**Hand-over after visit: shelf for caravan refrigerators**

The customer builds refrigerators for caravans and motorhomes and wants a removable wire shelf, 50,000 a year. Owners pull it out to wash it or to change its height, by hand and without tools.

**The cabinet is fixed.** The side walls are 430 mm apart. Each has level grooves 15 mm deep and 7.2 mm high, so it is 460 mm between groove bottoms. A groove is closed at the back. The cabinet's own catch shuts its mouth, 282 mm from the closed end. Nothing else supports the shelf.

**What it must do**
- Carry 5 kg spread evenly, with no more than 5 mm of sag. Half as much again, for bumps, must leave no permanent bend.
- Take a full 2 kg bottle with an 80 mm base, standing anywhere, without a permanent bend.
- Stop tubs and cartons sliding off the door edge under braking, a push of up to 50 N. The stop should stand 5 to 10 mm above the deck, so that packs still lift over it.
- Take tubs 240 mm long, lying front to back behind that stop.
- Let cold air through: at least 70% of the deck open, but no gap over 25 mm, at the walls included.
- Not rattle: at most 1 mm of free play up and down in the groove.
- Weigh no more than 0.7 kg.

**Surroundings.** -15 to +35 °C, condensation, spilt food, washing-up water and road vibration. They want no red rust in five years. Surfaces must meet the EU food-contact rules (Regulation 1935/2004), and no edge may cut a hand that washes the shelf.

**Who makes it.** A general wire and light metalware works: presses, tube and wire bending, machining, several kinds of welding, and assembly. Outside firms do moulding, glass, castings, painting and plating.

The designer's answer:

**What the cabinet and the bottle ask for**

The shelf hangs on whatever enters two grooves, so it has to span 430 mm between the walls. I take the full 460 mm as the worst span, less the side play. There are three load cases: 50 N spread over the deck (75 N on a bump), a 2 kg bottle on a few wires, and 50 N pushed horizontally at the door edge.

The bottle is the hard one for the deck. If the wires are 23 mm apart, an 80 mm base always covers at least three, so with an even share each takes 2 × 9.81 / 3 = 6.5 N, which I put at mid-span as a point load. If the bottle stands 6 mm off the middle wire, one wire takes 9.1 N, but through the rim of the base, at two points 72 mm apart. That bends it about 5% more.

**Which way the wires run**

The wires could run from wall to wall. Over 430 mm the bottle then bends each one with 6.5 × 430 / 4 = 700 Nmm. That is 326 MPa in a 2.8 mm wire, past the 235 MPa yield of mild steel. Tubs would also trip over every wire on the way in.

So the wires run front to back, and two thick rods cross the cabinet beneath them, with their ends in the grooves. The rods' axes are 272 mm apart. The bottle now gives 6.5 × 272 / 4 = 445 Nmm, or 206 MPa in a 2.8 mm wire, with no help counted from the fixed ends. A 2.5 mm wire would reach 290 MPa, so 2.8 mm it is.

The other layout I consider is a closed frame, with side bars lying in the grooves. Two more 272 mm lengths of the same rod add 0.14 kg and bring the shelf to 0.80 kg, over the limit. Four bare rod ends do the same job.

**Rods that fit a 7.2 mm groove**

I choose 6.5 mm rod. It leaves 0.7 mm of play, or 0.64 mm once coated. A 6 mm rod would leave 1.2 mm and rattle. A 7 mm rod would leave 0.2 mm, and the four ends never lie quite in one plane. With 0.64 mm of play, one corner can stand about 1.3 mm off the plane of the other three before the grid has to flex.

For strength, each rod carries 25 N over its middle 394 mm. Borne at its very tips, it sees 12.5 × (229 − 98.5) = 1,630 Nmm, or 60 MPa. On a bump that becomes 91 MPa. Braking is harsher. If the whole 50 N reached the middle of the front rod and nothing else helped, it would see 50 × 458 / 4 = 5,730 Nmm, or 212 MPa. A 6 mm rod would be at 270 MPa.

The rods are 458 mm long, which leaves 2 mm of side play. Even with the shelf pushed against one wall, the far end still sits 13 mm deep in its groove. Both ends have a 0.8 mm chamfer at 45 degrees, so that no cut corner digs into the groove bottom as the shelf slides.

**Eighteen wires**

At a 23 mm pitch the clear gap is 20.2 mm. The outer wires stop 18.1 mm from the walls, or 19.1 mm with the shelf pushed aside, so the wall gaps match the rest. Fourteen evenly spaced wires would leave 26 mm. Fifteen would meet the limit, but the bottle could then stand on only two of them. Sixteen would keep three under it; the last two cost 27 g, share the bottle more evenly and give small jars a closer deck.

Each wire is cut 276 mm long, so its axis runs 2 mm past the crown of each rod. That leaves room for a whole weld, and the tip still stays 0.4 mm inside the rod's outer flank. A hand running along the edge meets the round rod first.

**A stop at each edge**

Turning up the wire ends would make a stop, but on each edge it takes 18 bends and leaves 18 cut tips pointing at the hand. Instead I lay a rod on top of the wires. Nothing prevents an owner from putting the shelf in back to front, and with a single stop a load could then slide out onto whoever opens the door. So one stop rod lies at the front edge and another at the rear.

Both are 6 mm rod, and their tops stand 5.4 mm above the deck. In the supports' 6.5 mm rod the pair would weigh 31 g more and leave the coated shelf only about 5 g under its limit.

Each is 400 mm long. That takes it 3.1 mm past the outer wires, enough for whole welds at the ends, and keeps it 15 mm from each wall. Its ends get the same chamfer, here for the hand.

Directly above its support rod, a stop would squeeze each wire from both sides at one spot, down to 1.6 mm, and its weld current would pass through the finished weld below. I set it 3.5 mm inboard. Its axis then clears the support rod's inner flank by 0.25 mm, and a lower electrode, hollowed to pass that rod, can stand under each weld.

**Seventy-two crossings**

At this volume there are 3.6 million joints a year. Resistance cross-wire welding makes a row at a time, without filler. It asks for square crossings, clean bare steel and rods not much over three times as thick as the wires; here the ratio is 2.3 at most.

Each rod sinks 0.6 mm into the hot wire. Without its flash, the weld face is then about 3.8 by 2.3 mm, or 6.8 mm², on a support rod and 3.6 by 2.3 mm, or 6.5 mm², on a stop rod. Both are slightly more than the wire's own 6.2 mm² section. The wire keeps 2.2 mm of depth there. The displaced metal forms a low dome round the weld, and the electrode presses the wire ends to a slope of 30 degrees, which turns the sheared burr down.

All three pieces are mild steel S235. Free-cutting and spring steels tend to crack at such welds. Stainless would need no coating but is dearer; I haven't priced it.

Wires are straightened and sheared square from coil. Rods are cut from coil and chamfered. Only the wire and the two sizes of rod are bought, and outside firms do the coating.

**Coating and order of work**

Plating before welding would spoil the joints and leave the cut ends bare, so the whole shelf is coated afterwards: 10 µm of bright zinc, then 20 µm of clear lacquer. Zinc alone would dissolve into acid food.

1. Lay the two support rods in the jig against end stops.
2. Lay the 18 wires across them in combs, and weld both rows.
3. Lay the two stop rods on the wires and weld both rows.
4. Take off sharp flash, correct any twist and test sample welds.
5. Clean, plate and lacquer.
6. Try the shelf in a gauge that copies the grooves.

**Check against the brief**

- **Sag at 5 kg, 5 mm:** met. The rods give 1.9 mm and the wires 1.15 mm as free beams, 3.1 mm together.
- **Half as much again:** met, with 91 MPa in the rods and 66 MPa in the wires.
- **2 kg bottle:** met, 206 MPa with an even share and about 216 MPa at the worst spot, against 235 MPa.
- **50 N against the stop:** the front rod holds at 212 MPa, or 231 MPa with a bump's 91 MPa at right angles. If one crossing took it all, the upper weld would see about 51 MPa in bending (50 × 3 mm over a modulus of 2.9 mm³), the lower one about 72 MPa (50 × 4.6 mm over 3.2 mm³), and the wire just inside the stop 182 MPa (50 × 7.85 mm over 2.15 mm³). The strength of the welds, and of the wire where they thin it, is to be tested.
- **Stop height, 5 to 10 mm:** met, 5.4 mm.
- **240 mm tubs:** met, with 259 mm between the two stops.
- **Open area, 70%:** met, 81% of the deck's outline.
- **Gaps, 25 mm:** met, 20.2 mm at most.
- **Play, 1 mm:** met, 0.7 mm before coating.
- **Mass, 0.7 kg:** met. 83,600 mm³ of steel is 0.66 kg; the coats add under 10 g.
- **Fit in the cabinet:** met on size, 458 mm in 460 mm and 278.5 mm in 282 mm. Easy sliding depends on the jig keeping the four ends in plane, and is to be tested in the gauge.
- **Rust, food contact, safe edges and road vibration:** to be tested.

Two weak spots stay open. The grid has no diagonal, so only the welds keep it square; I estimate 73 MPa in the wires for 20 N along one rod, still to be tested. The lacquer will wear first on the rod ends, and it isn't shown that the zinc beneath then keeps off red rust for five years. Worn ends must go through a corrosion test before release; if they rust, they need a tougher coat.

A third is a danger, because a load could fall on whoever opens the door. The low stops hold a sliding tub but won't keep a tall bottle from toppling. So I supply a line for the refrigerator's instructions: "Take tall bottles off the shelf before you drive." The shelf isn't released until they carry it.

design.py (build123d, millimetres) builds the pieces and their assembly, and ends with product, the parts list, where each made piece names the folder of its shop programs. Its other words: bodies: what moves as one, the first standing still; joins: how the copies of a body hold; order: each copy with the way it comes from, and how far; stands: false if it is held, hung or bolted down; mounted: what a wall, door or bench holds; set: formed after fitting; part_of: the larger machine; carries: the load of its use; yearly: how many are made in a year; spec: the ratings, loads, sizes and flows of such a product.

FILE: design.py
"""Welded wire shelf for a caravan refrigerator: deck wires on two support rods, and a rod as a lip at each edge."""
from math import cos, radians, sin

from build123d import *


# Rods, along y
SUPPORT_D = 6.5
RETAINER_D = 6  # thinner than the supports, to save weight
ROD_CHAMFER = 0.8
SUPPORT_LENGTH = 458  # the four ends bear in the grooves of the cabinet's walls
SUPPORT_SPACING = 272
RETAINER_LENGTH = 400
RETAINER_INSET = 3.5  # its crown clears the support rod's flank, so that an electrode stands under each of its welds

# Deck wires, along x
WIRE_D = 2.8
WIRE_COUNT = 18
WIRE_PITCH = 23
WIRE_OVERHANG = 2  # past the crown of each support rod, on the wire's axis
WIRE_LENGTH = SUPPORT_SPACING + 2 * WIRE_OVERHANG  # straight all along

# Resistance welds at the crossings
SET_DOWN = 0.6  # each rod sinks this far into the hot wire, about a fifth of its diameter
FLASH_R = 2.3  # the displaced metal lies round the weld as a low dome on the rod
FLASH_HEIGHT = 1.2  # of that dome over the rod's crown
END_SLOPE = 30  # degrees off square: the electrode presses each hot wire end, burr and all, down over its weld

# Material and finish
ZINC_UM = 10  # bright zinc
LACQUER_UM = 20  # clear lacquer keeps food and condensation off the zinc
STEEL = "mild steel S235"
RATED_LOAD = 50  # newtons, evenly spread

SUPPORT_X = SUPPORT_SPACING / 2
SUPPORT_Z = SUPPORT_D / 2
SUPPORT_RISE = (SUPPORT_D + WIRE_D) / 2 - SET_DOWN  # between the axes of support rod and wire
RETAINER_RISE = (RETAINER_D + WIRE_D) / 2 - SET_DOWN  # between the axes of wire and retaining rod
WIRE_Z = SUPPORT_Z + SUPPORT_RISE
RETAINER_X = SUPPORT_X - RETAINER_INSET
RETAINER_Z = WIRE_Z + RETAINER_RISE
FLASH_Z = WIRE_D / 2 - SET_DOWN - FLASH_HEIGHT + FLASH_R  # from the wire's axis to the dome's centre


def chamfered_rod(diameter, length):
    with BuildPart() as rod:
        with BuildSketch(Plane.XZ):
            Circle(diameter / 2)
        extrude(amount=length / 2, both=True)
        ends = rod.faces().filter_by(Axis.Y)
        chamfer(ends.edges(), ROD_CHAMFER)
    return rod.part


def make_support_rod():
    return chamfered_rod(SUPPORT_D, SUPPORT_LENGTH)


def make_retaining_rod():
    return chamfered_rod(RETAINER_D, RETAINER_LENGTH)


def make_deck_wire():
    """The wire as welded: upset onto the two support rods below it and the two retaining rods above."""
    crossings = [(-SUPPORT_X, -1), (SUPPORT_X, -1), (-RETAINER_X, 1), (RETAINER_X, 1)]
    slope = radians(END_SLOPE)
    with BuildPart() as wire:
        with BuildSketch(Plane.YZ):
            Circle(WIRE_D / 2)
        extrude(amount=WIRE_LENGTH / 2 + WIRE_D, both=True)
        # Sloped ends
        for end in (-1, 1):
            split(bisect_by=Plane((end * WIRE_LENGTH / 2, 0, 0), z_dir=(end * cos(slope), 0, sin(slope))), keep=Keep.BOTTOM)
        # Flash
        with Locations([(x, 0, side * FLASH_Z) for x, side in crossings]):
            Sphere(FLASH_R)
        # Weld faces, where the rods have sunk in
        with BuildSketch(Plane.XZ):
            with Locations([(-SUPPORT_X, -SUPPORT_RISE), (SUPPORT_X, -SUPPORT_RISE)]):
                Circle(SUPPORT_D / 2)
            with Locations([(-RETAINER_X, RETAINER_RISE), (RETAINER_X, RETAINER_RISE)]):
                Circle(RETAINER_D / 2)
        extrude(amount=WIRE_PITCH / 2, both=True, mode=Mode.SUBTRACT)
    return wire.part


if __name__ == "__main__":
    support_rod = make_support_rod()
    deck_wire = make_deck_wire()
    retaining_rod = make_retaining_rod()
    wire_places = GridLocations(0, WIRE_PITCH, 1, WIRE_COUNT)
    assembly = Compound(children=[
        Location((-SUPPORT_X, 0, SUPPORT_Z)) * support_rod,  # Support rod-1
        Location((SUPPORT_X, 0, SUPPORT_Z)) * support_rod,  # Support rod-2
        *[Location((0, 0, WIRE_Z)) * place * deck_wire for place in wire_places],  # Deck wire
        Location((-RETAINER_X, 0, RETAINER_Z)) * retaining_rod,  # Retaining rod-1
        Location((RETAINER_X, 0, RETAINER_Z)) * retaining_rod,  # Retaining rod-2
    ])

SUPPORTS = ["Support rod-1", "Support rod-2"]
WIRES = [f"Deck wire-{n + 1}" for n in range(WIRE_COUNT)]
RETAINERS = ["Retaining rod-1", "Retaining rod-2"]  # front, rear

product = {
    "name": "Wire refrigerator shelf",
    "part_of": "caravan refrigerator",
    "yearly": 50000,
    "pieces": {
        "Support rod": {"folder": "support_rod", "material": STEEL, "finish": "zinc steel"},
        "Deck wire": {"folder": "deck_wire", "material": STEEL, "finish": "zinc steel", "set": True},
        "Retaining rod": {"folder": "retaining_rod", "material": STEEL, "finish": "zinc steel"},
    },
    "bodies": {"shelf": SUPPORTS + WIRES + RETAINERS},
    # A resistance cross-wire weld at every crossing, made on bare steel: the two lower rows first, then the two lips
    "joins": [[wire, rod, "weld"] for rod in SUPPORTS + RETAINERS for wire in WIRES],
    "order": [
        {"put": SUPPORTS},
        {"put": WIRES, "from": [0, 0, 1], "travel": 20},
        {"put": RETAINERS, "from": [0, 0, 1], "travel": 20},
    ],
    # The cabinet's wall grooves bear only the four rod ends, and the shelf slides out of them
    "stands": False,
    "mounted": SUPPORTS,
    "carries": [
        {"on": WIRES, "newtons": RATED_LOAD},
        {"on": RETAINERS[:1], "newtons": RATED_LOAD, "way": [-1, 0, 0]},  # the load slides against the front lip as the vehicle brakes
    ],
    "spec": {"size": [SUPPORT_SPACING + SUPPORT_D, SUPPORT_LENGTH, RETAINER_Z + RETAINER_D / 2], "grams": 655},
}
